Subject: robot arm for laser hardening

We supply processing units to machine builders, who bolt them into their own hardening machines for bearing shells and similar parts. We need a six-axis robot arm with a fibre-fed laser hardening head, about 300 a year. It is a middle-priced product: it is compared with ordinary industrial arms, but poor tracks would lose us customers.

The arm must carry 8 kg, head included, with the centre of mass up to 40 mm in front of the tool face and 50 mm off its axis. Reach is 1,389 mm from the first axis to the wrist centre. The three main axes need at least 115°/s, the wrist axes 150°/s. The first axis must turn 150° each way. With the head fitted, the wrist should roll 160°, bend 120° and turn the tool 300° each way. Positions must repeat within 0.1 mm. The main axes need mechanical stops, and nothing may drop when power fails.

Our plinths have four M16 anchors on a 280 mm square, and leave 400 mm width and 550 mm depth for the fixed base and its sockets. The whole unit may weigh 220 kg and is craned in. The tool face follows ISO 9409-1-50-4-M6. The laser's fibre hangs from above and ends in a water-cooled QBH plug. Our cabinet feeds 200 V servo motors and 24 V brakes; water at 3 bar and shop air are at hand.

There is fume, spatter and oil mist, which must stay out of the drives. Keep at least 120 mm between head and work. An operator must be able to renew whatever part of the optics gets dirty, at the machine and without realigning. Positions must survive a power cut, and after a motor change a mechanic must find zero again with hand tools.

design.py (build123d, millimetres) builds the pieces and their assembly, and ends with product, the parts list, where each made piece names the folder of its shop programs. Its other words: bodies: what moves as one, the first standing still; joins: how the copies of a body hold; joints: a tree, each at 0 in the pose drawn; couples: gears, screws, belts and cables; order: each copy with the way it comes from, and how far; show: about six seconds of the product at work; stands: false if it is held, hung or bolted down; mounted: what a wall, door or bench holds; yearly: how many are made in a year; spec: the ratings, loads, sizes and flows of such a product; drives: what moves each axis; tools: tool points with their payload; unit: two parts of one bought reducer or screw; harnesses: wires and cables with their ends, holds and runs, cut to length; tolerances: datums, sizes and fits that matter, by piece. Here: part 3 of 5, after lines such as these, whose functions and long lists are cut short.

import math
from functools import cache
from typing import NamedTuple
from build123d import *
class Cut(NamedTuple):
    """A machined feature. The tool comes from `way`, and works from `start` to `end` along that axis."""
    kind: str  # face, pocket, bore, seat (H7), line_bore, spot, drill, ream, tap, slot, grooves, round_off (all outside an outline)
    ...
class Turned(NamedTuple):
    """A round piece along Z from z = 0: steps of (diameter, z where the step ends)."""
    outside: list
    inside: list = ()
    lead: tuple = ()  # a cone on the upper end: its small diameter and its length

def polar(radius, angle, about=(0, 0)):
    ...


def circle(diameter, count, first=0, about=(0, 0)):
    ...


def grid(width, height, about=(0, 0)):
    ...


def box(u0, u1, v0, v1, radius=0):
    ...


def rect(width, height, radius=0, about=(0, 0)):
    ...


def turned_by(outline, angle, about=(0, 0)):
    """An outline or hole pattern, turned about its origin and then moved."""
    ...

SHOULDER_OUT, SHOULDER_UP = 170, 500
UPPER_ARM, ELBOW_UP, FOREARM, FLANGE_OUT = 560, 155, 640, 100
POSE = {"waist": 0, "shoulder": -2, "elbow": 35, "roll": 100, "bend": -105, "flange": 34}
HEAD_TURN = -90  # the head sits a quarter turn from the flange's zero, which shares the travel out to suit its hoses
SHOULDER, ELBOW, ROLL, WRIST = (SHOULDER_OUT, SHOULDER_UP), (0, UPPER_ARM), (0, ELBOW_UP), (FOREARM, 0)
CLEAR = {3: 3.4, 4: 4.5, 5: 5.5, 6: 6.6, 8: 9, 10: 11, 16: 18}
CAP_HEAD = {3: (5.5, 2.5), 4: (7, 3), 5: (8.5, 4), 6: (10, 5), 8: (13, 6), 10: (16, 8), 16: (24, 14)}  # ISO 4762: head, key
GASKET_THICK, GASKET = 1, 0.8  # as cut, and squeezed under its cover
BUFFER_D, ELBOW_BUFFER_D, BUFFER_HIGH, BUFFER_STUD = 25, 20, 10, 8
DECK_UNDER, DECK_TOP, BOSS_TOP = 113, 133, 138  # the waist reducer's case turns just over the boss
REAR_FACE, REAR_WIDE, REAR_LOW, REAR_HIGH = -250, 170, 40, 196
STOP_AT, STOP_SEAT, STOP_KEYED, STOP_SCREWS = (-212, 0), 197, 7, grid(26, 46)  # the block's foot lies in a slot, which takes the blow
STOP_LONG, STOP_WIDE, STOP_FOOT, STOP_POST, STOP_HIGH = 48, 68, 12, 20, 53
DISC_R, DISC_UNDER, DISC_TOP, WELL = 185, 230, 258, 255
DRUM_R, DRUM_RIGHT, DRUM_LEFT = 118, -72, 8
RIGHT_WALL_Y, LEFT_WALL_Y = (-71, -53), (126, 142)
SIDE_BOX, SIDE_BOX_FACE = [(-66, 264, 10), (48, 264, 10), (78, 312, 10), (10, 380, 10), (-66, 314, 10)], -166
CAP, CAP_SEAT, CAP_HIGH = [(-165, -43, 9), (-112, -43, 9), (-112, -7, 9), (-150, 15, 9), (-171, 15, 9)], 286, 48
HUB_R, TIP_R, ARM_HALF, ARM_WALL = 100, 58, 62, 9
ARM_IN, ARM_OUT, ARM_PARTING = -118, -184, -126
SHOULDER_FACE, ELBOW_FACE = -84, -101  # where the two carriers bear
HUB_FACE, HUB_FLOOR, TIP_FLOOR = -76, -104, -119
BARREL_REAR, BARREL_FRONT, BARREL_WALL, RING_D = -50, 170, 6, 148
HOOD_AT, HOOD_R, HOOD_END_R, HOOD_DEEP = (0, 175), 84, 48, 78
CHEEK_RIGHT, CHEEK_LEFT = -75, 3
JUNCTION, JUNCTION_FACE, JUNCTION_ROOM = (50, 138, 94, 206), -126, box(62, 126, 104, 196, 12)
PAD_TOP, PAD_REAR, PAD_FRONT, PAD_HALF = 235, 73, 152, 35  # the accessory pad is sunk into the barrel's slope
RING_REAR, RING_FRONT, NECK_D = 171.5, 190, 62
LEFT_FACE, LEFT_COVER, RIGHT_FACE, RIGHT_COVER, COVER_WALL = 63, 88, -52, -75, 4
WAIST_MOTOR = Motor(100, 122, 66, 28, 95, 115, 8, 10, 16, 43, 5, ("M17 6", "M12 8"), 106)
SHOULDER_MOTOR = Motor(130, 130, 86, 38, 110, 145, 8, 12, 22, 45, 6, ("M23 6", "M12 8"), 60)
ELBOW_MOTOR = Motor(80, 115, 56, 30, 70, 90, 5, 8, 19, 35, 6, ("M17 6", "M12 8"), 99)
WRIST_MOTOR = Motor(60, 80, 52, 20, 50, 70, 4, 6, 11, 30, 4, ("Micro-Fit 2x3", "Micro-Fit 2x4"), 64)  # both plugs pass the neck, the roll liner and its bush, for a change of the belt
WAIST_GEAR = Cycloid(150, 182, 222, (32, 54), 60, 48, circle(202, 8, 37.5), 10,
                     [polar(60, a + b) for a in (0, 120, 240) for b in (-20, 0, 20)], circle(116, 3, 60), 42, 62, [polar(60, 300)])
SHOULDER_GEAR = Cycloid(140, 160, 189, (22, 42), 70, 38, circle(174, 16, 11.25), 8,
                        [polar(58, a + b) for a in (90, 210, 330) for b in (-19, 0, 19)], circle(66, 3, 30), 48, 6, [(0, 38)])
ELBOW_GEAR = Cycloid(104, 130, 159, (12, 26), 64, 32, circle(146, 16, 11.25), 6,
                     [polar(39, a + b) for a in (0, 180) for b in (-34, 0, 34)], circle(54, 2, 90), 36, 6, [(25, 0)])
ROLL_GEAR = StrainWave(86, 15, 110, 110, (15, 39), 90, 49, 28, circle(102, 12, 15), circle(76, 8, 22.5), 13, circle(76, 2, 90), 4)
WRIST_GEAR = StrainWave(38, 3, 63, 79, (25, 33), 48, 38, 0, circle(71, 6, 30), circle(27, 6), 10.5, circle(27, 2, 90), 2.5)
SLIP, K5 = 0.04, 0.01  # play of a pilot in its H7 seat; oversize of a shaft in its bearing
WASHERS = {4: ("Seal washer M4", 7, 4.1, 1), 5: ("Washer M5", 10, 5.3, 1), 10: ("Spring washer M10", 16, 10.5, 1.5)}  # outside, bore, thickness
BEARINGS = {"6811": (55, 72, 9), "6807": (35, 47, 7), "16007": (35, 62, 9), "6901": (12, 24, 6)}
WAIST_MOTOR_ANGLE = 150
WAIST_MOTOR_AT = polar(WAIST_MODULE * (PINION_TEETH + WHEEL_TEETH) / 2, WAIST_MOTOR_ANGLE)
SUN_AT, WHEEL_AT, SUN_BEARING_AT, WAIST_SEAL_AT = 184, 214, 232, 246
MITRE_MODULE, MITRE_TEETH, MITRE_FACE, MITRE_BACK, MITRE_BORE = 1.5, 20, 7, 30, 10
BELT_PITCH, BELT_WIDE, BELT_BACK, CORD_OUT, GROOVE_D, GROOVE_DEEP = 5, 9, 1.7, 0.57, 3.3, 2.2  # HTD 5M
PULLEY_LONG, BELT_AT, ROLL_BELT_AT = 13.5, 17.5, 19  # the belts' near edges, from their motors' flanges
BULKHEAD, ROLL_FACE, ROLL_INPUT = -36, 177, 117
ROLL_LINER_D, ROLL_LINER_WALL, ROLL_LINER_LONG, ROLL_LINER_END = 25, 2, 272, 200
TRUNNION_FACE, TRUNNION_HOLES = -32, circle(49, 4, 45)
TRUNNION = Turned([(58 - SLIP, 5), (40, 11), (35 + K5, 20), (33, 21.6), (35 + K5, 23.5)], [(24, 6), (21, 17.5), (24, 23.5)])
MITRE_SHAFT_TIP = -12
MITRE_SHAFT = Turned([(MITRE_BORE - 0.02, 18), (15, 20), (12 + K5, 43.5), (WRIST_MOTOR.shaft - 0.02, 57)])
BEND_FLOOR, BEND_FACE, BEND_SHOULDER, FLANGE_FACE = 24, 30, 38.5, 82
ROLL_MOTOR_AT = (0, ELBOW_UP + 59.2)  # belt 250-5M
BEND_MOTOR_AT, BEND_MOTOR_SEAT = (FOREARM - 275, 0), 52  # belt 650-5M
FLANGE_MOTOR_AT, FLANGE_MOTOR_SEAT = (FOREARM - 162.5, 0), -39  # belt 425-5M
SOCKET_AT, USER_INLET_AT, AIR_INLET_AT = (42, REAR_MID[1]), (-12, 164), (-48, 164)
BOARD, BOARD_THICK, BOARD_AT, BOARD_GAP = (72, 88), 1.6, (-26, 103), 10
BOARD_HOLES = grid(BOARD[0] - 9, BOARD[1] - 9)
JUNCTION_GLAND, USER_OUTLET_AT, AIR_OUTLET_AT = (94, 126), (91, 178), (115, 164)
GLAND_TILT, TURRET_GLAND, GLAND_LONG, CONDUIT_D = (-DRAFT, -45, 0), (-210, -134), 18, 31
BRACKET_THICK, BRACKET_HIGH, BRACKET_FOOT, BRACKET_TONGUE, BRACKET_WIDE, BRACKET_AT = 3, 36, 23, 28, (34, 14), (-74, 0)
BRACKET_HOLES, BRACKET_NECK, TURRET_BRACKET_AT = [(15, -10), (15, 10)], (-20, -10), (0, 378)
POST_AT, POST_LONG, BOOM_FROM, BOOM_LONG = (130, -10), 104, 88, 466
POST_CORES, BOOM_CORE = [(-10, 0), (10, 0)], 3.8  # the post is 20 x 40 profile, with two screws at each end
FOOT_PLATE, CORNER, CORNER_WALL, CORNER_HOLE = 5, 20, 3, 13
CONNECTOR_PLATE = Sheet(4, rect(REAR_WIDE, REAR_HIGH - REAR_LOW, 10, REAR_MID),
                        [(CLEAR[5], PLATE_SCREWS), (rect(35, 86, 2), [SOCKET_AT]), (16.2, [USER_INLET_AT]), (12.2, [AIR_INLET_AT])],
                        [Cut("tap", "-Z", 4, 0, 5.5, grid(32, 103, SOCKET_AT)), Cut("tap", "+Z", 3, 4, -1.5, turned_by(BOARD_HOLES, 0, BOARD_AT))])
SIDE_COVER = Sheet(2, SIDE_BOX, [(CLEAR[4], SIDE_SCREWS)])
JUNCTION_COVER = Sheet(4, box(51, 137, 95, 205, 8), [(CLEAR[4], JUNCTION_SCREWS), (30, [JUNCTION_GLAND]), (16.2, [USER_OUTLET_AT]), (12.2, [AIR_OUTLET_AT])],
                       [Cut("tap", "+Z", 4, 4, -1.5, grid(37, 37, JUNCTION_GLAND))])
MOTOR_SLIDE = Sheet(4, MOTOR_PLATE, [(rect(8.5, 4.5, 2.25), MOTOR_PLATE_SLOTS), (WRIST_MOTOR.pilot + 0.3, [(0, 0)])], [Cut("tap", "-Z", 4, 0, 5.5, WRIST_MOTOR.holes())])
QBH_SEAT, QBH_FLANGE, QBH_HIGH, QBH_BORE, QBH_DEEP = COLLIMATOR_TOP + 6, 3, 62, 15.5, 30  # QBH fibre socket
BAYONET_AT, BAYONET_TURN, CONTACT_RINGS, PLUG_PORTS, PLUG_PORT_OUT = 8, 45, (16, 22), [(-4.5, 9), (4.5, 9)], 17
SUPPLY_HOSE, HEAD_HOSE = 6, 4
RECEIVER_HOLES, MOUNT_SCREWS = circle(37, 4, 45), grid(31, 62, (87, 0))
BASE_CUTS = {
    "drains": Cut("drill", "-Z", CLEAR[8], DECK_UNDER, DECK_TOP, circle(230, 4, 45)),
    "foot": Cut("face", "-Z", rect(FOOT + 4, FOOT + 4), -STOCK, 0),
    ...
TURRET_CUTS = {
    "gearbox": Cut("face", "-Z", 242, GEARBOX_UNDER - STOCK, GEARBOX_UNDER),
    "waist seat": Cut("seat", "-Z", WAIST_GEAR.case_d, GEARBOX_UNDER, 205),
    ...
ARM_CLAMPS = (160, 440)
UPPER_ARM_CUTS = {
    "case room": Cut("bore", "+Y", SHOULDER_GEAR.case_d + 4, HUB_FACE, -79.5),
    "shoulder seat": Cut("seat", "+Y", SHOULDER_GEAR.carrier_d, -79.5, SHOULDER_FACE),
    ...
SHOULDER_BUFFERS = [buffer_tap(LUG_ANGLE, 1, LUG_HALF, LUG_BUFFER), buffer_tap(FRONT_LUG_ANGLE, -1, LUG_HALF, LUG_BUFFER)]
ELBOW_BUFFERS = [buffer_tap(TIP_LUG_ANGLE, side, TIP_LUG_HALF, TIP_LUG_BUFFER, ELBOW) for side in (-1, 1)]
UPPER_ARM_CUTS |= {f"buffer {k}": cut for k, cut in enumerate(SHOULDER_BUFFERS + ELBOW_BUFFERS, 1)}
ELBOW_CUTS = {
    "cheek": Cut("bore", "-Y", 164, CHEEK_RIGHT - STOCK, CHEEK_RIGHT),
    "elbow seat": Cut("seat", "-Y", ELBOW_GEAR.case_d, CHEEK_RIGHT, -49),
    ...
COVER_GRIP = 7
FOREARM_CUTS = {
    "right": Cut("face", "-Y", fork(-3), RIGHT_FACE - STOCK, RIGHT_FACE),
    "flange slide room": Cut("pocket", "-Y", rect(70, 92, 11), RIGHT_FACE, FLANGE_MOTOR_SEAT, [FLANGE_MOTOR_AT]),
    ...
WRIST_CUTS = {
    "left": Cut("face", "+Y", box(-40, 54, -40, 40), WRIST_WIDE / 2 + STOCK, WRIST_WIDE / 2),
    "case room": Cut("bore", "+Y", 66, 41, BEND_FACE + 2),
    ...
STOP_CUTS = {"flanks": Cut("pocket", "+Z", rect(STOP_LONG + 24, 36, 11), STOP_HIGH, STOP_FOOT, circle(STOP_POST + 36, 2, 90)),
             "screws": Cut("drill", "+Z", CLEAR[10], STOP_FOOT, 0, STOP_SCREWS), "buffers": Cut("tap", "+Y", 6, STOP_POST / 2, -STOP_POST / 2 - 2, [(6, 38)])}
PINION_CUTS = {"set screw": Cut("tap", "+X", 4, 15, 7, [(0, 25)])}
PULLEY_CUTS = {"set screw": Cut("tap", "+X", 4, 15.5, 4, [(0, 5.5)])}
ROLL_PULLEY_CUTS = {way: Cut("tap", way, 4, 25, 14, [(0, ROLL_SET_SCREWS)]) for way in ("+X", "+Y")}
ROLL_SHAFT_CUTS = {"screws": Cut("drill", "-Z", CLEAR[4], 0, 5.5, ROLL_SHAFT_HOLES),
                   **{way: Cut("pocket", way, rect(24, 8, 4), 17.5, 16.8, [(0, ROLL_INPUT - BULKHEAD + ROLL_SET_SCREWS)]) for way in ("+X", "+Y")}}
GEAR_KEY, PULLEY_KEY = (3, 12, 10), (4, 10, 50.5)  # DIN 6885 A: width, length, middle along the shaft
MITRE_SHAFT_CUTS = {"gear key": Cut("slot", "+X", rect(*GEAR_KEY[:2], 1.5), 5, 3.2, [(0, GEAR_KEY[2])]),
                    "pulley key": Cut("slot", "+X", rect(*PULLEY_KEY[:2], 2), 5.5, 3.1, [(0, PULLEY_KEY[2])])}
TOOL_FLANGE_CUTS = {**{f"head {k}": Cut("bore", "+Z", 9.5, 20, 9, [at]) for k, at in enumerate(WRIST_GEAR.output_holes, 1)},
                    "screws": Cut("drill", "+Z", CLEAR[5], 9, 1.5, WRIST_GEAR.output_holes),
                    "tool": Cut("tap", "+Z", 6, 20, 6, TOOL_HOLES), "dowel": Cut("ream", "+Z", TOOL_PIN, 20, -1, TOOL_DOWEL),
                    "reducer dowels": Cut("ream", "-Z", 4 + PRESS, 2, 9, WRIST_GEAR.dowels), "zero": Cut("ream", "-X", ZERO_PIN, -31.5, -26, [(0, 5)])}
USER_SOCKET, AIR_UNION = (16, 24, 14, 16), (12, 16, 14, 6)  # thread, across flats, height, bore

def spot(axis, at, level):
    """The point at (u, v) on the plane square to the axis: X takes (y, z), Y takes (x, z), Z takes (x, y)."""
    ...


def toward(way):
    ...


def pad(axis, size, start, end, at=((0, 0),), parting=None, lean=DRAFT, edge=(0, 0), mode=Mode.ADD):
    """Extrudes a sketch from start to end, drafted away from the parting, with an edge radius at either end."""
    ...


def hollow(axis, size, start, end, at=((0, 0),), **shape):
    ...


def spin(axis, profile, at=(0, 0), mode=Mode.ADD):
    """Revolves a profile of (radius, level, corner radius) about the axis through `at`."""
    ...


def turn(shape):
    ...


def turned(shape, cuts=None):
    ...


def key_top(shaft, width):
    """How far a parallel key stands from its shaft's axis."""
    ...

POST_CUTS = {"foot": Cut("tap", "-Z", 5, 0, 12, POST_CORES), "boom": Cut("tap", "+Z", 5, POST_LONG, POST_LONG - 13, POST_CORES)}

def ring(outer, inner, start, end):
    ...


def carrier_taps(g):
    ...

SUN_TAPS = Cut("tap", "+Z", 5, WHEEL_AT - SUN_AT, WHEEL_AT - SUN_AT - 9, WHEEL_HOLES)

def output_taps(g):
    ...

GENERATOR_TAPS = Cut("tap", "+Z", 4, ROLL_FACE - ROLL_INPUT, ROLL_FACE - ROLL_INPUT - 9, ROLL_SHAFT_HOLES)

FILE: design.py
# ---------------------------------------------------------------- bought: standard parts and fittings
def hexagon(across):
    return circle(across / math.cos(math.pi / 6), 6)


def make_cap_screw(d, length):
    head, key = CAP_HEAD[d]
    with BuildPart() as screw:
        spin("Z", [(0, -length), (0.4 * d, -length), (d / 2, 0.1 * d - length), (d / 2, 0), (head / 2, 0), (head / 2, 0.9 * d), (head / 2 - 0.09 * d, d), (0, d)])
        hollow("Z", hexagon(key), 0.45 * d, d)
    return screw.part


def make_set_screw(d, length):
    with BuildPart() as screw:
        spin("Z", [(0, -length), (0.38 * d, -length), (d / 2, 0.12 * d - length), (d / 2, 0), (0, 0)])
        hollow("Z", hexagon(d / 2), -0.45 * d, 0)
    return screw.part


def make_bearing_ring(number, outer):
    """The row of balls is drawn as a ridge on the inner ring, and runs in the outer ring's groove."""
    bore, outside, wide = BEARINGS[number]
    split, edge, row = bore / 2 + 0.16 * (outside - bore) + 0.03 * outer, (outside if outer else bore) / 2, wide / 4
    with BuildPart() as bearing:
        spin("Z", [(edge, 0), (split, 0), (split, row), (split + row, 2 * row, row), (split, 3 * row), (split, wide), (edge, wide)])
    return bearing.part


def make_o_ring(bore, cord=2):
    with BuildPart() as seal:
        Torus((bore + cord) / 2, cord / 2)
    return seal.part


def make_washer(d):
    _, outside, bore, thick = WASHERS[d]
    return ring(outside, bore, 0, thick)


def make_dowel(d, length):
    return turned(Turned([(d, length)]))


def make_diamond_pin(d, length):
    """Its head is ground to f7 and relieved along X to two lands: it sets the angle, floats 0.08 each way along X, and leaves the centring to a spigot."""
    land = d / 5
    with BuildPart() as pin:
        turn(Turned([(d, length / 2), (d - 0.02, length)]))
        for side in (-1, 1):
            hollow("Z", [(side * u, v) for u, v in ((land / 2, -d / 2), (d, -d / 2), (d, d / 2), (land / 2, d / 2), (0.4 * d, 0))], length / 2, length)
    return pin.part

def make_lip_seal():
    with BuildPart() as seal:
        spin("Z", [(31.1, 0), (31.1, 8), (24, 8), (22.3, 3), (23.5, 1), (25, 1), (25.5, 6), (29, 6), (29, 0)])
    return seal.part


def make_circlip():
    with BuildPart() as clip:
        spin("Z", box(16.5, 20.4, 0, 1.5))
        hollow("Z", box(0, 25, -2, 2), 0, 1.5)
    return clip.part


def make_key(width, length):
    with BuildPart() as key:
        pad("X", rect(width, length, width / 2), 0, width)
    return key.part


def make_eye_bolt():
    with BuildPart() as eye:
        spin("Z", [(0, -20.5), (6, -20.5), (6, 0), (15, 0), (14, 9), (0, 9)])
        with Locations(Pos(0, 0, 26.5) * Rot(90, 0, 0)):
            Torus(20.5, 5.8)
    return eye.part


def make_buffer(d):
    with BuildPart() as buffer:
        spin("Z", [(0, -BUFFER_STUD), (3, -BUFFER_STUD), (3, 0), (d / 2, 0), (d / 2, BUFFER_HIGH, 2), (0, BUFFER_HIGH)])
    return buffer.part


def make_spacer():
    with BuildPart() as spacer:
        pad("Z", hexagon(5.5), 0, BOARD_GAP)
        pad("Z", 3, -3, 0)
        hollow("Z", 3, 2, BOARD_GAP)
    return spacer.part


def make_main_socket():
    """Bulkhead housing of size 16B with a power and a signal insert and two latches. The panel's face is z = 0."""
    with BuildPart() as socket:
        pad("Z", rect(43, 113, 4), 0, 4)
        pad("Z", rect(43, 93, 5), 4, 28)
        hollow("Z", rect(35, 85, 3), 12, 28)
        pad("Z", rect(33, 38, 2), -14, 22, [(0, -21), (0, 21)])
        pad("X", [(-12, 10, 4), (12, 10, 4), (7, 36, 3), (-7, 36, 3)], 21.5, 24, [(-28, 0), (28, 0)])
        pad("X", [(-12, 10, 4), (12, 10, 4), (7, 36, 3), (-7, 36, 3)], -24, -21.5, [(-28, 0), (28, 0)])
        hollow("Z", CLEAR[4], 0, 4, grid(32, 103))
    return socket.part


def make_bulkhead(thread, across, high, bore):
    """A round socket or a hose union that a thin nut holds in a panel. The panel's face is z = 0."""
    with BuildPart() as fitting:
        pad("Z", hexagon(across), 0, 5)
        pad("Z", across - 2, 5, high, edge=(0, 1))
        pad("Z", thread, -12, 0)
        hollow("Z", bore, -12 if bore < 8 else 6, high)
    return fitting.part


def make_thin_nut(d, across, high):
    with BuildPart() as nut:
        pad("Z", hexagon(across), 0, high)
        hollow("Z", d, 0, high)
    return nut.part


def make_user_plug():
    with BuildPart() as plug:
        spin("Z", [(0, -7), (8, -7), (8, 0), (13, 0, 1), (13, 10, 1), (11, 10), (11, 13), (12.5, 13), (12.5, 20, 1), (9, 21), (9, 30), (11.5, 31), (11.5, 50, 9), (0, 50)])
        spin("X", [(0, 0), (8, 0), (8, 16), (10, 16), (10, 26, 3), (0, 26)], (0, 40))
    return plug.part


def make_conduit_gland():
    with BuildPart() as gland:
        pad("Z", rect(46, 46, 5), 0, 4)
        spin("Z", [(0, 4), (20, 4), (20, GLAND_LONG, 2), (0, GLAND_LONG)])
        hollow("Z", CONDUIT_D, 0, GLAND_LONG)
        hollow("Z", CLEAR[4], 0, 4, grid(37, 37))
    return gland.part


CLAMP_TAPS = Cut("tap", "-Z", 5, 0, 11, circle(44, 2))


def make_conduit_clamp():
    with BuildPart() as clamp:
        pad("Y", [(-28, 0), (28, 0), (28, 42, 16), (-28, 42, 16)], -9, 9)
        hollow("Y", CONDUIT_D, -9, 9, [(0, 22)])
        hollow("Z", 5, 0, 11, CLAMP_TAPS.at)
    return clamp.part


def make_grommet(hole, bore):
    """It is slit, and goes round wires that are already laid."""
    r = hole / 2
    with BuildPart() as grommet:
        spin("Z", [(bore / 2, -10), (r - 0.5, -10), (r + 0.1, -8), (r + 0.1, 0), (r + 2, 0), (r + 2, 2.5, 1), (bore / 2, 2.5)])
        hollow("Z", box(0, hole, -0.1, 0.1), -10, 2.5)
    return grommet.part


def make_liner_bush():
    r = ROLL_LINER_D / 2 - ROLL_LINER_WALL
    with BuildPart() as bush:
        spin("Z", [(r - 1, -12), (r - 0.3, -12), (r + 0.02, -10), (r + 0.02, 0), (r + 3, 0), (r + 3, 3, 1), (r - 1.2, 3, 2.8), (r - 1.2, -10)])
    return bush.part


def make_fibre_plug():
    """QBH plug: two bayonet pins, two interlock rings between insulating grooves, and a water jacket with two push-in ports."""
    r = (QBH_BORE - SLIP) / 2
    with BuildPart() as plug:
        spin("Z", [(0, -QBH_DEEP), (r, -QBH_DEEP, 0.5), (r, 0.5), (9, 0.5), (9, 30), (9.5, 30), (9.5, 56, 1), (0, 56)])
        pad("X", 3, -9.2, 9.2, [(0, -BAYONET_AT)])
        for z in (side - at for at in CONTACT_RINGS for side in (-2.5, 2)):
            spin("Z", box(r - 0.5, r + 1, z, z + 0.5), mode=Mode.SUBTRACT)
        pad("Y", 8, 0, PLUG_PORT_OUT, PLUG_PORTS)
        hollow("Y", HEAD_HOSE, 0, PLUG_PORT_OUT, PLUG_PORTS)
        hollow("X", 3, PLUG_PORTS[0][0], PLUG_PORTS[1][0], [(2.5, PLUG_PORTS[0][1])])
    return plug.part


CONTACT_FROM, CONTACT_TO, CONTACT_BACK = QBH_HIGH - CONTACT_RINGS[1] - 6, QBH_HIGH - CONTACT_RINGS[0] + 6, 9.2


def make_qbh_socket():
    """The plug's tip stops on the seat, and its pins turn into the bayonet's grooves."""
    groove = QBH_HIGH - BAYONET_AT - 1.55
    with BuildPart() as socket:
        spin("Z", [(7, -4), (12 - SLIP / 2, -4), (12 - SLIP / 2, 0), (22, 0), (22, QBH_FLANGE), (14, QBH_FLANGE), (14, QBH_HIGH - 16), (12, QBH_HIGH - 16), (12, QBH_HIGH),
                   (QBH_BORE / 2, QBH_HIGH, 0.5), (QBH_BORE / 2, QBH_HIGH - QBH_DEEP), (5.5, QBH_HIGH - QBH_DEEP)])
        hollow("Z", CLEAR[3], 0, QBH_FLANGE, RECEIVER_HOLES)
        hollow("Z", turned_by(rect(19.2, 3.4), BAYONET_TURN), groove, QBH_HIGH)
        for angle in (0, 180):
            hollow("Z", turned_by([(6, -1.55), (10, -1.55), polar(10.5, BAYONET_TURN / 2), polar(10, BAYONET_TURN), polar(6, BAYONET_TURN)], angle), groove, groove + 3.1)
        hollow("Z", box(-1.5, 1.5, 0, CONTACT_BACK), CONTACT_FROM, CONTACT_TO)
    return socket.part


def make_qbh_lock_ring():
    """Turned by hand, it draws the pawl back; its cam is not drawn"""
    with BuildPart() as lock:
        spin("Z", box(12, 14.5, QBH_HIGH - 16, QBH_HIGH))
        hollow("Z", 2, QBH_HIGH - 14, QBH_HIGH, circle(30, 18))
    return lock.part


def make_qbh_pawl():
    """A leaf in the bayonet's groove: it gives way to the plug's pin, and springs back behind it."""
    with BuildPart() as pawl:
        pad("Z", [(8.2, 1.52), (8.7, 1.52), polar(10.2, 33), polar(9.7, 33)], QBH_HIGH - BAYONET_AT - 1.55, QBH_HIGH - BAYONET_AT + 1.55)
    return pawl.part


def make_qbh_contact():
    """The spring that bridges the plug's two interlock rings."""
    back = [(CONTACT_BACK, CONTACT_FROM), (QBH_BORE / 2, CONTACT_FROM + 5), (QBH_BORE / 2, CONTACT_TO - 5), (CONTACT_BACK, CONTACT_TO - 1), (CONTACT_BACK, CONTACT_TO)]
    with BuildPart() as contact:
        pad("X", back + [(y - 0.3, z) for y, z in back[::-1]], -1.5, 1.5)
    return contact.part


def make_corner_bracket():
    """Its two faces are x = 0 and z = 0."""
    with BuildPart() as bracket:
        pad("Y", [(0, 0), (CORNER, 0), (CORNER, CORNER_WALL), (CORNER_WALL, CORNER), (0, CORNER)], -8.5, 8.5)
        hollow("Y", box(CORNER_WALL, CORNER, CORNER_WALL, CORNER), -6, 6)
        hollow("Z", CLEAR[4], 0, CORNER_WALL, [(CORNER_HOLE, 0)])
        hollow("X", CLEAR[4], 0, CORNER_WALL, [(0, CORNER_HOLE)])
    return bracket.part


SLOT_NUT_TAP = Cut("tap", "+Z", 4, -0.4, -4.4)


def make_slot_nut():
    """The profile's face is z = 0, and its slot runs along X."""
    half = [(3.9, SLOT_NUT_TAP.end), (5.2, -3.1), (5.2, -1.8), (2.9, -1.8), (2.9, SLOT_NUT_TAP.start)]
    with BuildPart() as nut:
        pad("X", half + [(-y, z) for y, z in half[::-1]], -4.5, 4.5)
        hollow("Z", 4, SLOT_NUT_TAP.end, 0)
    return nut.part


def make_dust_boot():
    with BuildPart() as boot:
        spin("Z", [(21.6, 0), (23.8, 0), (23.8, 13), (17.5, 56), (16.5, 70, 3), (8.8, 70), (8.8, 68), (14.6, 68), (15.5, 56), (21.6, 13)])
    return boot.part


FITTING_HIGH, FITTING_REACH = 9, 16


def make_elbow_fitting(knob=0):
    """M5 push-in elbow for 4 mm hose, which leaves along +X; with a knob it is a throttle valve."""
    with BuildPart() as fitting:
        pad("Z", 5, -3.5, 0)
        pad("Z", hexagon(9), 0, 3)
        pad("Z", 9, 3, 15, edge=(0, 2))
        pad("X", 10, -knob, FITTING_REACH, [(0, FITTING_HIGH)])
        hollow("Z", 2.5, -3.5, FITTING_HIGH)
        hollow("X", HEAD_HOSE, -1.5, FITTING_REACH, [(0, FITTING_HIGH)])
    return fitting.part


BOOM_UP = PAD_TOP + FOOT_PLATE + POST_LONG + 10
BOOM_TIES, TIE_WIDE, TIE_THICK = (190, 345, 530), 4.8, 1.2
SUPPLY_BORE, SUPPLY_PITCH, SUPPLY_UP, SUPPLY_REAR = 4, 6.5, BOOM_UP + 10 + SUPPLY_HOSE / 2, [(-104, 40, 258), (-88, 40, 292), (-23, 33, 348), (80, 8, 368)]
UNION_LONG, UNION_PORTS, UNION_GRIP = 52, circle(8, 2), 16
UNIONS = {"Feed hose": ((611, -20, 375), -13), "Return hose": ((602, 0, 381), 5), "Air hose": ((596, 3, 360), 2)}  # the inlet of each one's union, and how far it tilts up


def make_hose_union():
    """A push-in branch union along Z: the supply hose enters at z = 0, and two thin hoses leave side by side."""
    half = [(7.5, 0), (7.5, 2), (5.5, 2), (5.5, 4), (9.5, 4, 1.5), (9.5, 18, 2), (7.5, 21), (7.5, 24), (9, 24.5), (9, UNION_LONG / 2)]
    with BuildPart() as union:
        spin("Z", [(0, 0), *half, *((r, UNION_LONG - z, *edge) for r, z, *edge in half[-2::-1]), (0, UNION_LONG)])
        hollow("Z", SUPPLY_HOSE - 0.1, 0, UNION_GRIP)
        hollow("Z", SUPPLY_BORE + 1.5, UNION_GRIP, 30)
        hollow("Z", HEAD_HOSE, 28, UNION_LONG, UNION_PORTS)
    return union.part


def make_supply_hose(name):
    """It lies on the boom, and is pushed home in its union. Behind the elbow it goes on to the laser's chiller or the shop's air line"""
    (inlet, up), y = UNIONS[name], POST_AT[1] + SUPPLY_PITCH * (list(UNIONS).index(name) - 1)
    along, into = Vector(1, 0, 0), spot("Y", polar(1, up), 0)
    first, last = Vector(BOOM_TIES[0] - 2 * TIE_WIDE, y, SUPPLY_UP), Vector(BOOM_TIES[-1] + TIE_WIDE, y, SUPPLY_UP)
    with BuildPart() as hose:
        with BuildLine() as run:
            Spline(*(Vector(p) + (0, y, 0) for p in SUPPLY_REAR), first, tangents=((0.3, 0, 1), along))
            Line(first, last)
            Spline(last, inlet, tangents=(along, into))
            Line(inlet, Vector(inlet) + into * UNION_GRIP)
        with BuildSketch(Plane(run.line @ 0, z_dir=run.line % 0)):
            Circle(SUPPLY_HOSE / 2)
            Circle(SUPPLY_BORE / 2, mode=Mode.SUBTRACT)
        sweep()
    return hose.part


def make_cable_tie():
    """Drawn tight round the boom and the hoses on it, with its tail cut off."""
    top = SUPPLY_UP - BOOM_UP + SUPPLY_HOSE / 2
    inside = [(-10, -10, 1), (10, -10, 1), (10, top, 3), (-10, top, 3)]
    with BuildPart() as tie:
        pad("X", [(u + math.copysign(TIE_THICK, u), v + math.copysign(TIE_THICK, v), r + TIE_THICK) for u, v, r in inside], -TIE_WIDE / 2, TIE_WIDE / 2)
        pad("X", box(0, 7, top + TIE_THICK, top + 6, 1), -3.8, 3.8)
        hollow("X", inside, -TIE_WIDE, TIE_WIDE)
    return tie.part


# ---------------------------------------------------------------- where the copies stand, and the order in which they are fitted
def frame(axis, at, level, x_dir=None):
    """A place whose Z points along the signed axis."""
    return Location(Plane(spot(axis, at, level), x_dir=x_dir or spot(axis, (1, 0), 0), z_dir=toward(axis)))


def point(place, *local):
    return [round(v, 3) for v in (place * Pos(*local)).position]


def heading(place, *local):
    return [round(v, 6) for v in ((place * Pos(*local)).position - place.position).normalized()]


LINK = {"base": Rot(0, 0, -90)}
LINK["turret"] = LINK["base"] * Rot(0, 0, POSE["waist"])
LINK["upper arm"] = LINK["turret"] * Pos(SHOULDER_OUT, 0, SHOULDER_UP) * Rot(0, POSE["shoulder"], 0)
LINK["elbow housing"] = LINK["upper arm"] * Pos(0, 0, UPPER_ARM) * Rot(0, POSE["elbow"], 0)
LINK["forearm"] = LINK["elbow housing"] * Pos(0, 0, ELBOW_UP) * Rot(POSE["roll"], 0, 0)
LINK["wrist"] = LINK["forearm"] * Pos(FOREARM, 0, 0) * Rot(0, POSE["bend"], 0)
LINK["tool"] = LINK["wrist"] * Rot(POSE["flange"] + HEAD_TURN, 0, 0)
F0, F1, F2, F3, F4, F5, F6 = LINK.values()
PLACES, BODIES, JOINS, ROTORS, SCREWS = {}, {body: [] for body in LINK}, [], [], {}


def copy(piece, body, place):
    PLACES.setdefault(piece, []).append(place)
    BODIES.setdefault(body, []).append(name := f"{piece}-{len(PLACES[piece])}")
    return name


def place_of(name):
    piece, _, number = name.rpartition("-")
    return PLACES[piece][int(number) - 1]


def spins(body, on, place, axis):
    """A shaft that turns all round on a link, about that axis of the link."""
    ROTORS.append({"name": body, "type": "hinge", "on": on, "moves": body, "at": point(place, 0, 0, 0), "axis": heading(LINK[on], *toward(axis))})


class Bench:
    """Collects the steps of one sub-assembly."""

    def __init__(self, name):
        self.name, self.steps = name, []

    def step(self, names, place, travel):
        """The copies come along the place's Z, from below if the travel is negative."""
        self.steps.append({"put": names, "from": heading(place, 0, 0, travel), "travel": abs(travel)} if self.steps else {"put": names})
        return names

    def put(self, piece, body, place, travel=40, join=None):
        name = self.step([copy(piece, body, place)], place, travel)[0]
        if join:
            JOINS.append([name, *join])
        return name

    def take(self, other, place, travel):
        self.steps += [{"group": other.name, "steps": other.steps}, {"put": ["@" + other.name], "from": heading(place, 0, 0, travel), "travel": abs(travel)}]

    def into(self, piece, body, place, cut, above=0, travel=20, at=None):
        """One copy in each hole of a cut, `above` its mouth."""
        level = cut.start + math.copysign(1, cut.start - cut.end) * above
        places = [place * Rot(*cut.tilt).inverse() * frame(cut.way, p, level) for p in at or cut.at]
        return self.step([copy(piece, body, p) for p in places], places[0], travel)

    def screw(self, body, place, cut, grip, length, at=None, travel=0, kind="Screw"):
        SCREWS[piece := f"{kind} M{cut.size}x{length}"] = f"ISO4762 M{cut.size}x{length}"
        return self.into(piece, body, place, cut, grip, travel or length + 2, at)

    def washer_and_screw(self, body, place, cut, grip, length, at=None):
        washer, *_, thick = WASHERS[cut.size]
        self.into(washer, body, place, cut, grip, length + 2, at)
        return self.screw(body, place, cut, grip + thick, length, at)

    def dowels(self, body, place, cut, holder, length, deep):
        """They are pressed `deep` into the holder, and the piece that follows is pushed over them."""
        for pin in self.into(f"Dowel {cut.size:.0f}x{length}", body, place, cut, -deep, length + 20):
            JOINS.append([pin, holder, "press"])

    def diamond_pins(self, body, place, cut, holder, length, spigot=(0, 0)):
        """Like dowels, each with its relief toward the spigot."""
        level = cut.start + math.copysign(length / 2, cut.end - cut.start)
        places = [place * frame(cut.way, p, level, spot(cut.way, p, 0) - spot(cut.way, spigot, 0)) for p in cut.at]
        for pin in self.step([copy(f"Diamond pin {cut.size:.0f}x{length}", body, p) for p in places], places[0], length + 20):
            JOINS.append([pin, holder, "press"])

    def set_screw(self, body, place, cut, length, above=0):
        SCREWS[piece := f"Set screw M{cut.size}x{length}"] = f"ISO4026 M{cut.size}x{length}"
        return self.into(piece, body, place, cut, above, length + 7 - above)

    def bearing(self, number, inner, outer, place, travel=30):
        """Inner and outer: the body of each ring, and the copy that it is pressed on or in, if any."""
        rings = [copy(f"Bearing {number} {which}", side[0], place) for which, side in (("inner", inner), ("outer", outer))]
        JOINS.extend([name, side[1], "press"] for name, side in zip(rings, (inner, outer)) if side[1:])
        return self.step(rings, place, travel)

    def motor(self, kind, joint, body, place, axis, travel=-40):
        spins(f"{joint} rotor", body, place, axis)
        parts = [copy(f"{kind} {part}", body, place) for part in ("motor", "brake", "encoder")]
        return self.step([*parts, copy(f"{kind} rotor", f"{joint} rotor", place)], place, travel)

    def cycloid(self, kind, g, case, carrier, place):
        names = [copy(f"{kind} reducer case", case, place), copy(f"{kind} reducer carrier", carrier, place)]
        names += [copy(f"{kind} main bearing", case, place * Pos(0, 0, z)) for z in (10, g.length - 14)]
        names += [copy(f"{kind} cycloid disc", carrier, place * Pos(throw, 0, z)) for throw, z in ((1.15, 23), (-1.15, g.length / 2 + 3.5))]
        self.step(names, place, 1)
        for bore, body, z, travel in ((g.case_d - 3.2, case, g.flange[1] + 2.8, 50), (g.carrier_d - 7.6, carrier, 0.6, -10)):
            self.put(f"O-ring {bore:.0f}", body, place * Pos(0, 0, z), travel)

    def strain_wave(self, kind, joint, case, output, place, axis, travel):
        spins(f"{joint} input", case, place * Pos(0, 0, 36), axis)
        parts = (("circular spline", case), ("crossed rollers", case), ("flexspline", output), ("wave generator", f"{joint} input"))
        return self.step([copy(f"{kind} {part}", body, place) for part, body in parts], place, travel)

    def pulley(self, body, place, travel=16):
        name = self.put("Pulley", body, place, travel)
        self.set_screw(body, place, PULLEY_CUTS["set screw"], 5, key_top(WRIST_MOTOR.shaft, WRIST_MOTOR.key) + 5 - PULLEY_CUTS["set screw"].start)
        return name

    def belt(self, piece, body, place):
        self.steps.append({"put": [copy(piece, body, place)], "in_place": "wound"})  # an endless belt, slipped on while the motor's slide is slack


def aside(step, place, *move):
    """Gives a step a second move, across its first."""
    step["path"] = [list(Vector(step.pop("from")) * step.pop("travel")), list(Vector(heading(place, *move)) * math.hypot(*move))]


def geared_motor(kind, m, body, place):
    """A main motor with the reducer's input gear on its shaft."""
    joint, bench = kind.lower(), Bench(f"{kind.lower()} motor")
    bench.motor(kind, joint, body, place, "+Y")
    bench.put(f"O-ring {m.pilot}", body, place * Pos(0, 0, -0.6), 60)
    bench.put(f"{kind} input gear", f"{joint} rotor", place, 50)
    bench.set_screw(f"{joint} rotor", place, sleeve_tap(m), 4, key_top(m.shaft, m.key) + 4 - sleeve_tap(m).start)
    return bench


def sleeve_tap(m):
    return Cut("tap", "+X", 4, m.shaft / 2 + 5.5, key_top(m.shaft, m.key), [(0, 18)])


def belted_motor(joint, body, place, axis):
    """A wrist motor on its slotted plate, with its pulley."""
    bench = Bench(f"{joint} motor")
    bench.motor("Wrist", joint, body, place, axis)
    slide = place * Rot(0, 0, 90 * (joint == "roll"))
    bench.put("Motor slide", body, slide)
    bench.screw(body, slide, MOTOR_SLIDE.cuts[0], WRIST_MOTOR.flange, 10)
    if joint == "roll":  # the rims of a belt's two pulleys lie on opposite sides
        bench.pulley("roll rotor", place * Pos(0, 0, ROLL_BELT_AT - 1), 20)
    else:
        bench.pulley(f"{joint} rotor", place * Pos(0, 0, BELT_AT + BELT_WIDE + 1) * Rot(180, 0, 0), -20)
    return bench


MITRE_TAP = Cut("tap", "+X", 4, 11, key_top(MITRE_BORE, GEAR_KEY[0]), [(0, 24)])


def fit_mitre_gear(bench, body, place):
    bench.put("Mitre gear", body, place, -25)
    bench.set_screw(body, place, MITRE_TAP, 4, MITRE_TAP.end + 4 - MITRE_TAP.start)


def fit_waist(line):
    gearing = Bench("waist gearing")
    gearing.cycloid("Waist", WAIST_GEAR, "turret", "base", F0 * Pos(0, 0, DECK_TOP))
    centre, sun = Bench("centre gear"), F1 * Pos(0, 0, SUN_AT)
    spins("waist input", "turret", F1 * Pos(0, 0, SUN_BEARING_AT), "+Z")
    centre.put("Waist centre gear", "waist input", sun)
    centre.put("Waist wheel", "waist input", F1 * Pos(0, 0, WHEEL_AT))
    centre.screw("waist input", sun, SUN_TAPS, 7, 12)
    centre.bearing("6811", ("waist input", "Waist centre gear-1"), ("turret",), F1 * Pos(0, 0, SUN_BEARING_AT))
    centre.bearing("6811", ("waist input", "Waist centre gear-1"), ("base",), sun, -20)
    gearing.take(centre, F1, 40)
    turret = Bench("turret")
    turret.put("Turret", "turret", F1)
    turret.put("Waist lip seal", "turret", F1 * Pos(0, 0, WAIST_SEAL_AT), -90, ["Turret-1", "press"])
    turret.take(gearing, F1, -90)
    turret.screw("turret", F1, TURRET_CUTS["waist case"], 22, 40)
    line.put("Base", "base", F0)
    line.diamond_pins("base", F0, BASE_CUTS["dowel"], "Base-1", 20)
    line.take(turret, F1, 120)
    line.washer_and_screw("base", F0 * Pos(0, 0, DECK_TOP), carrier_taps(WAIST_GEAR), DECK_TOP - DECK_UNDER, 35)
    line.put("O-ring 45", "base", F0 * Pos(0, 0, DECK_UNDER + 1.3), -120)
    line.put("Waist liner", "base", F0 * Pos(0, 0, DECK_UNDER - 4), -270)
    line.screw("base", F0, BASE_CUTS["liner"], 4, 12)
    line.set_screw("turret", F1, TURRET_CUTS["waist grease"], 8)
    line.put("Cable bracket", "base", F0 * frame("-Z", BRACKET_AT, DECK_UNDER), 120)
    line.screw("base", F0, BASE_CUTS["bracket"], BRACKET_THICK, 12)
    line.put("Earth lock washer", "base", F0 * frame("-Z", BASE_CUTS["earth"].at[0], DECK_UNDER), 120)
    line.screw("base", F0, BASE_CUTS["earth"], 1, 10)
    line.put("Stop block", "base", block := F0 * Pos(*STOP_AT, STOP_SEAT))
    line.screw("base", F0, BASE_CUTS["stop"], STOP_FOOT, 25)
    for way, y in (("+Y", STOP_POST / 2), ("-Y", -STOP_POST / 2)):
        line.put("Waist buffer", "base", block * frame(way, STOP_CUTS["buffers"].at[0], y), 15)
    line.put("Turret cap", "turret", F1 * Pos(0, 0, CAP_SEAT), 200)
    line.screw("turret", F1, TURRET_CUTS["cap"], COVER_GRIP, 16, travel=60)
    motor, seat = Bench("waist motor"), F1 * frame("-Z", WAIST_MOTOR_AT, WELL, (*polar(1, WAIST_MOTOR_ANGLE + 90), 0))
    motor.motor("Waist", "waist", "turret", seat, "+Z")
    motor.put(f"O-ring {WAIST_MOTOR.pilot}", "turret", seat * Pos(0, 0, -0.6), 60)
    motor.put("Waist pinion", "waist rotor", pinion := seat * Pos(0, 0, WAIST_MOTOR.reach) * Rot(180, 0, 0), -40)
    motor.set_screw("waist rotor", pinion, PINION_CUTS["set screw"], 5)
    line.take(motor, F1, 380)
    line.screw("turret", F1, TURRET_CUTS["waist motor"], WAIST_MOTOR.flange, 25)
    line.put("Cable bracket", "turret", bracket := F1 * frame("+Y", TURRET_BRACKET_AT, RIGHT_WALL_Y[1], (0, 0, 1)), 30)
    line.screw("turret", bracket, Cut("tap", "+Z", 5, 0, -9, BRACKET_HOLES), BRACKET_THICK, 12, travel=38)
    for step in line.steps[-2:]:  # they are lowered between the walls
        aside(step, F1, 0, 0, 260)
    line.into("Eye bolt", "turret", F1, TURRET_CUTS["eyes"], travel=24)


PANEL = F0 * frame("+X", (0, 0), REAR_FACE - GASKET - CONNECTOR_PLATE.thick)
BOARD_PLACE = PANEL * Pos(*BOARD_AT, CONNECTOR_PLATE.thick + BOARD_GAP)
JUNCTION_PANEL = F3 * frame("-Y", (0, 0), JUNCTION_FACE - GASKET)


def fit_user_ports(bench, body, panel, way, level, socket_at, union_at):
    for piece, nut, at in (("User socket", "Socket nut", socket_at), ("Air union", "Union nut", union_at)):
        bench.put(piece, body, panel * frame(way, at, level))
        bench.put(nut, body, panel * frame(way, at, level) * Pos(0, 0, -8), -15)


def fit_connector_plate(line):
    panel = Bench("connector plate")
    panel.put("Connector plate", "base", PANEL)
    panel.put("Main socket", "base", PANEL * frame("-Z", SOCKET_AT, 0))
    panel.screw("base", PANEL, CONNECTOR_PLATE.cuts[0], 4, 8)
    fit_user_ports(panel, "base", PANEL, "-Z", 0, USER_INLET_AT, AIR_INLET_AT)
    panel.into("Board spacer", "base", PANEL, CONNECTOR_PLATE.cuts[1])
    panel.put("Encoder board", "base", BOARD_PLACE)
    panel.screw("base", BOARD_PLACE, Cut("tap", "+Z", 3, 0, -8, BOARD_HOLES), BOARD_THICK, 8)
    line.take(panel, PANEL, -40)
    line.screw("base", F0, BASE_CUTS["plate"], GASKET + CONNECTOR_PLATE.thick, 12)


def fit_shoulder(line):
    gearing, face = Bench("shoulder reducer"), F1 * frame("+Y", SHOULDER, SHOULDER_FACE)
    gearing.cycloid("Shoulder", SHOULDER_GEAR, "turret", "upper arm", face)
    carrier = turn_carrier("Shoulder", face, F2 * frame("+Y", (0, 0), SHOULDER_FACE, (-1, 0, 0)))
    line.take(gearing, face, -170)
    line.screw("turret", F1, TURRET_CUTS["shoulder case"], 20, 35)
    seat = F1 * frame("-Y", SHOULDER, DRUM_LEFT, (-1, 0, 0))
    line.take(geared_motor("Shoulder", SHOULDER_MOTOR, "turret", seat), seat, -280)
    line.screw("turret", F1, TURRET_CUTS["shoulder motor"], SHOULDER_MOTOR.flange, 25)
    line.set_screw("turret", F1, TURRET_CUTS["grease"], 8)
    line.into("Conduit gland", "turret", F1, TURRET_CUTS["gland"], at=[TURRET_GLAND])
    line.screw("turret", F1, TURRET_CUTS["gland"], 4, 10, travel=40)
    arm = Bench("upper arm")
    arm.put("Upper arm", "upper arm", F2)
    for joint, taps, axis in (("Shoulder", SHOULDER_BUFFERS, (0, 0)), ("Elbow", ELBOW_BUFFERS, ELBOW)):
        arm.diamond_pins("upper arm", F2, UPPER_ARM_CUTS[f"{joint.lower()} dowel"], "Upper arm-1", 20, axis)
        for tap in taps:
            arm.into(f"{joint} buffer", "upper arm", F2, tap, travel=10)
    arm.set_screw("upper arm", F2, UPPER_ARM_CUTS["grease outlet"], 8)
    for z, slide in zip(ARM_CLAMPS, (-110, 80)):
        name = copy("Conduit clamp", "upper arm", clamp := F2 * frame("-Y", (0, z), ARM_IN - ARM_WALL))
        arm.steps.append({"put": [name], "path": [[abs(slide) * v for v in heading(F2, 0, 0, slide)], [70 * v for v in heading(F2, 0, -1, 0)]]})
        arm.screw("upper arm", clamp, CLAMP_TAPS, ARM_WALL - 2, 16)
    line.take(arm, face, -120)
    line.washer_and_screw("upper arm", carrier, carrier_taps(SHOULDER_GEAR), SHOULDER_FACE - HUB_FLOOR, 35)


def turn_carrier(kind, case, carrier):
    """A reducer's carrier and discs stand at the angle of the link that they are bolted to."""
    for piece in (f"{kind} reducer carrier", f"{kind} cycloid disc"):
        PLACES[piece] = [carrier * case.inverse() * place for place in PLACES[piece]]
    return carrier


def fit_elbow(line):
    elbow = Bench("elbow")
    elbow.put("Elbow housing", "elbow housing", F3)
    gearing, face = Bench("elbow reducer"), F3 * frame("+Y", (0, 0), ELBOW_FACE)
    gearing.cycloid("Elbow", ELBOW_GEAR, "elbow housing", "upper arm", face)
    carrier = turn_carrier("Elbow", face, F2 * frame("+Y", ELBOW, ELBOW_FACE))
    elbow.take(gearing, face, -100)
    elbow.screw("elbow housing", F3, ELBOW_CUTS["elbow case"], 14, 30)
    seat = F3 * frame("-Y", (0, 0), CHEEK_LEFT, (0, 0, 1))
    elbow.take(geared_motor("Elbow", ELBOW_MOTOR, "elbow housing", seat), seat, -190)
    elbow.screw("elbow housing", F3, ELBOW_CUTS["motor"], ELBOW_MOTOR.flange, 16)
    for plugs in ("grease", "accessory"):
        elbow.set_screw("elbow housing", F3, ELBOW_CUTS[plugs], 8)
    JOINS.append([*elbow.into("Motor grommet", "elbow housing", F3, ELBOW_CUTS["motor grommet"], travel=70), "Elbow housing-1", "press"])
    roll, output = Bench("roll unit"), F3 * frame("-X", ROLL, ROLL_FACE)
    roll.strain_wave("Roll", "roll", "elbow housing", "forearm", output, "+X", 1)
    PLACES["Roll flexspline"][0] = F4 * frame("-X", (0, 0), ROLL_FACE)
    roll.put("Roll shaft", "roll input", F3 * frame("-X", ROLL, ROLL_INPUT))
    roll.screw("roll input", output, GENERATOR_TAPS, 5, 12)
    elbow.take(roll, output, -245)
    elbow.screw("elbow housing", F3, ELBOW_CUTS["roll case"], 24, 35)
    rear = F3 * frame("-X", ROLL, BULKHEAD)
    elbow.bearing("6807", ("roll input", "Roll shaft-1"), ("elbow housing",), rear * Pos(0, 0, -7), 80)
    elbow.put("Roll pulley", "roll input", rear, 80)
    for cut in ROLL_PULLEY_CUTS.values():
        elbow.set_screw("roll input", rear, cut, 5, ROLL_SHAFT_CUTS["+X"].end + 5 - cut.start)
    seat = F3 * frame("-X", ROLL_MOTOR_AT, BULKHEAD, (0, -1, 0))
    elbow.take(belted_motor("roll", "elbow housing", seat, "+X"), seat, 170)
    elbow.screw("elbow housing", F3, ELBOW_CUTS["slide"], MOTOR_SLIDE.thick, 12)
    elbow.belt("Roll belt", "elbow housing", F3 * frame("-X", ROLL_MOTOR_AT, BULKHEAD - ROLL_BELT_AT, (0, 0, -1)))
    line.take(elbow, face, 150)
    line.washer_and_screw("upper arm", carrier, carrier_taps(ELBOW_GEAR), ELBOW_FACE - TIP_FLOOR, 35)


def trunnion_unit():
    unit, seat, shaft = Bench("trunnion"), F5 * frame("-Y", (0, 0), TRUNNION_FACE), F5 * frame("-Y", (0, 0), 0) * Rot(0, 0, 180 / MITRE_TEETH)
    spins("mitre shaft", "wrist", seat, "+Y")
    spindle = Bench("mitre shaft")
    spindle.put("Mitre shaft", "mitre shaft", shaft * Pos(0, 0, -MITRE_SHAFT_TIP))
    spindle.bearing("6901", ("mitre shaft", "Mitre shaft-1"), ("wrist",), seat, 45)
    unit.put("Trunnion", "wrist", seat)
    unit.take(spindle, seat, -50)
    unit.bearing("6901", ("mitre shaft", "Mitre shaft-1"), ("wrist",), seat * Pos(0, 0, TRUNNION.inside[1][1]))
    for piece, cut in zip(("Gear key", "Pulley key"), MITRE_SHAFT_CUTS.values()):
        unit.step([copy(piece, "mitre shaft", shaft * Pos(cut.end, 0, cut.at[0][1] - MITRE_SHAFT_TIP))], shaft * Rot(0, 90, 0), 30)
    fit_mitre_gear(unit, "mitre shaft", shaft)
    return unit

def fit_forearm(line):
    arm, side = Bench("forearm"), F5 * frame("-Y", (0, 0), TRUNNION_FACE)
    arm.put("Forearm", "forearm", F4)
    arm.put("Roll liner", "forearm", liner := F4 * frame("-X", (0, 0), ROLL_LINER_END), 50, ["Forearm-1", "glue"])
    arm.put("Liner bush", "forearm", liner * Pos(0, 0, ROLL_LINER_LONG), 20, ["Roll liner-1", "press"])
    arm.diamond_pins("forearm", F4, FOREARM_CUTS["dowels"], "Forearm-1", 10)
    arm.step([copy("Wrist body", "wrist", F5)], F4 * Rot(0, 90, 0), 130)
    arm.dowels("wrist", F5, WRIST_CUTS["dowels"], "Wrist body-1", 10, 5)
    bend = F4 * frame("+Y", WRIST, BEND_FACE)
    arm.strain_wave("Bend", "bend", "forearm", "wrist", bend, "+Y", 50)
    PLACES["Bend flexspline"][0] = output = F5 * frame("+Y", (0, 0), BEND_FACE)
    arm.screw("forearm", F4, FOREARM_CUTS["bend case"], 8, 16)
    arm.washer_and_screw("wrist", output, output_taps(WRIST_GEAR), BEND_FACE - BEND_FLOOR, 16)
    arm.take(trunnion_unit(), side, 70)
    arm.screw("wrist", F5, WRIST_CUTS["trunnion"], 5, 12)
    arm.bearing("16007", ("wrist", "Trunnion-1"), ("forearm",), side * Pos(0, 0, TRUNNION.outside[1][1]), 40)
    arm.put("Circlip", "wrist", side * Pos(0, 0, TRUNNION.outside[2][1] + 0.05), 30, ["Trunnion-1", "snap"])
    arm.pulley("mitre shaft", place_of("Mitre shaft-1") * Pos(0, 0, MITRE_SHAFT.outside[2][1]))
    unit, nose = Bench("flange reducer"), F5 * frame("-X", (0, 0), FLANGE_FACE, (0, -1, 0))
    unit.strain_wave("Flange", "flange", "wrist", "tool", nose, "+X", 1)
    PLACES["Flange flexspline"][0] = output = F6 * frame("-X", (0, 0), FLANGE_FACE)
    fit_mitre_gear(unit, "flange input", F5 * frame("+X", (0, 0), 0, (0, -1, 0)))
    arm.take(unit, nose, -70)
    arm.screw("wrist", F5, WRIST_CUTS["flange case"], 8, 16)
    arm.set_screw("wrist", F5, WRIST_CUTS["grease"], 5)
    disc, flange = Bench("tool flange"), F6 * frame("+X", (0, 0), FLANGE_FACE - 2)
    disc.put("Tool flange", "tool", flange)
    disc.dowels("tool", flange, TOOL_FLANGE_CUTS["reducer dowels"], "Tool flange-1", 10, 5)
    arm.take(disc, flange, 40)
    arm.screw("tool", output, output_taps(WRIST_GEAR), 7, 16)
    arm.pulley("bend input", bend * Pos(0, 0, BEND_SHOULDER))
    for joint, way, at, level, facing in (("bend", "+Y", BEND_MOTOR_AT, BEND_MOTOR_SEAT, 0), ("flange", "-Y", FLANGE_MOTOR_AT, FLANGE_MOTOR_SEAT, 180)):
        seat = F4 * frame(way, at, level)
        arm.take(belted_motor(joint, "forearm", seat * Rot(0, 0, facing), "+Y"), seat, 140)  # the two motors' sockets face each other
        arm.screw("forearm", F4, FOREARM_CUTS[f"{joint} slide"], MOTOR_SLIDE.thick, 12)
        arm.belt(f"{joint.title()} belt", "forearm", seat * Pos(0, 0, BELT_AT))
    line.take(arm, F4 * Rot(0, 90, 0), 260)
    for u, v in ROLL_GEAR.output_holes:  # each is laid in between the neck's ribs
        line.washer_and_screw("forearm", hub := place_of("Roll flexspline-1"), output_taps(ROLL_GEAR), RING_FRONT - ROLL_FACE, 25, [(u, v)])
        for step in line.steps[-2:]:
            aside(step, hub, 1.5 * u, 1.5 * v, 0)


def fit_gaskets(line):
    """They are self-adhesive, and go on before the harness is pulled in."""
    for piece, body, place, casting in (("Plate gasket", "base", F0 * frame("-X", (0, 0), REAR_FACE, (0, -1, 0)), "Base-1"),
                                        ("Side gasket", "turret", F1 * frame("-Y", (0, 0), SIDE_BOX_FACE), "Turret-1"),
                                        ("Junction gasket", "elbow housing", F3 * frame("-Y", (0, 0), JUNCTION_FACE), "Elbow housing-1"),
                                        ("Hood gasket", "elbow housing", F3 * frame("-X", HOOD_AT, BARREL_REAR, (0, -1, 0)), "Elbow housing-1"),
                                        ("Cover gasket", "forearm", F4 * frame("+Y", (0, 0), LEFT_FACE), "Forearm-1"),
                                        ("Cover gasket", "forearm", F4 * frame("-Y", (0, 0), RIGHT_FACE), "Forearm-1")):
        line.put(piece, body, place, 50, [casting, "glue"])


def fit_covers(line):
    """The junction cover is threaded on the harness, and hangs loose until the plugs behind it are in."""
    lid = Bench("junction cover")
    lid.put("Junction cover", "elbow housing", JUNCTION_PANEL)
    lid.into("Conduit gland", "elbow housing", JUNCTION_PANEL, JUNCTION_COVER.cuts[0], at=[JUNCTION_GLAND])
    lid.screw("elbow housing", JUNCTION_PANEL, JUNCTION_COVER.cuts[0], 4, 8)
    fit_user_ports(lid, "elbow housing", JUNCTION_PANEL, "+Z", JUNCTION_COVER.thick, USER_OUTLET_AT, AIR_OUTLET_AT)
    line.take(lid, JUNCTION_PANEL, 70)
    JOINS.append([*line.into("Wrist grommet", "elbow housing", F3, ELBOW_CUTS["hood grommet"], travel=70), "Elbow housing-1", "press"])
    line.screw("elbow housing", F3, ELBOW_CUTS["cover"], GASKET + JUNCTION_COVER.thick, 12)
    line.put("Side cover", "turret", F1 * frame("-Y", (0, 0), SIDE_BOX_FACE - GASKET))
    line.screw("turret", F1, TURRET_CUTS["cover"], GASKET + SIDE_COVER.thick, 10)
    line.put("User plug", "elbow housing", place_of("User socket-1") * Pos(0, 0, USER_SOCKET[2]) * Rot(0, 0, -10))
    line.put("Hood", "elbow housing", place_of("Hood gasket-1") * Pos(0, 0, GASKET), 60)
    line.screw("elbow housing", F3, ELBOW_CUTS["hood"], GASKET + COVER_GRIP, 16)
    for piece, way in (("Left cover", "+Y"), ("Right cover", "-Y")):
        line.step([copy(piece, "forearm", F4 * Pos(toward(way) * GASKET))], F4 * frame(way, (0, 0), 0), 40)
        line.screw("forearm", F4, FOREARM_CUTS[piece.lower()], GASKET + COVER_GRIP, 16)


def fit_boom(line):
    mast, post = Bench("boom"), F3 * Pos(*POST_AT, PAD_TOP + FOOT_PLATE)
    mast.put("Post foot", "elbow housing", F3 * Pos(0, 0, PAD_TOP))
    mast.put("Post", "elbow housing", post)
    corner = post * Pos(20, 0, POST_LONG) * Rot(180, 0, 0)
    nuts = corner * Pos(0, 0, CORNER_HOLE) * Rot(0, 90, 0), corner * Pos(CORNER_HOLE, 0, 0)
    mast.step([copy("Slot nut", "elbow housing", nuts[0])], post, 30)
    mast.screw("elbow housing", post, POST_CUTS["foot"], FOOT_PLATE, 16)
    mast.step([copy("Boom", "elbow housing", F3 * frame("+X", (POST_AT[1], BOOM_UP), BOOM_FROM))], F3, 20)
    mast.screw("elbow housing", post, POST_CUTS["boom"], 10 + BOOM_CORE, 25)
    mast.step([copy("Slot nut", "elbow housing", nuts[1])], place_of("Boom-1"), BOOM_LONG)
    mast.step([copy("Corner bracket", "elbow housing", corner)], corner * Rot(0, 45, 0), 30)
    for nut in nuts:
        mast.screw("elbow housing", nut, SLOT_NUT_TAP, CORNER_WALL - SLOT_NUT_TAP.start, 8)
    line.take(mast, F3, 30)
    line.screw("elbow housing", F3, ELBOW_CUTS["post"], FOOT_PLATE, 16)
    hoses = [line.put(name, "elbow housing", F3, 30) for name in UNIONS]
    for x in BOOM_TIES:
        line.steps.append({"put": [tie := copy("Cable tie", "elbow housing", F3 * Pos(x, POST_AT[1], BOOM_UP))], "in_place": "tied"})
        JOINS.extend([tie, name, "tie"] for name in ("Boom-1", *hoses))
    for name, (inlet, up) in zip(hoses, UNIONS.values()):
        line.put("Hose union", "elbow housing", F3 * Pos(inlet) * Rot(0, 90 - up, 0), UNION_GRIP + 2, [name, "press"])
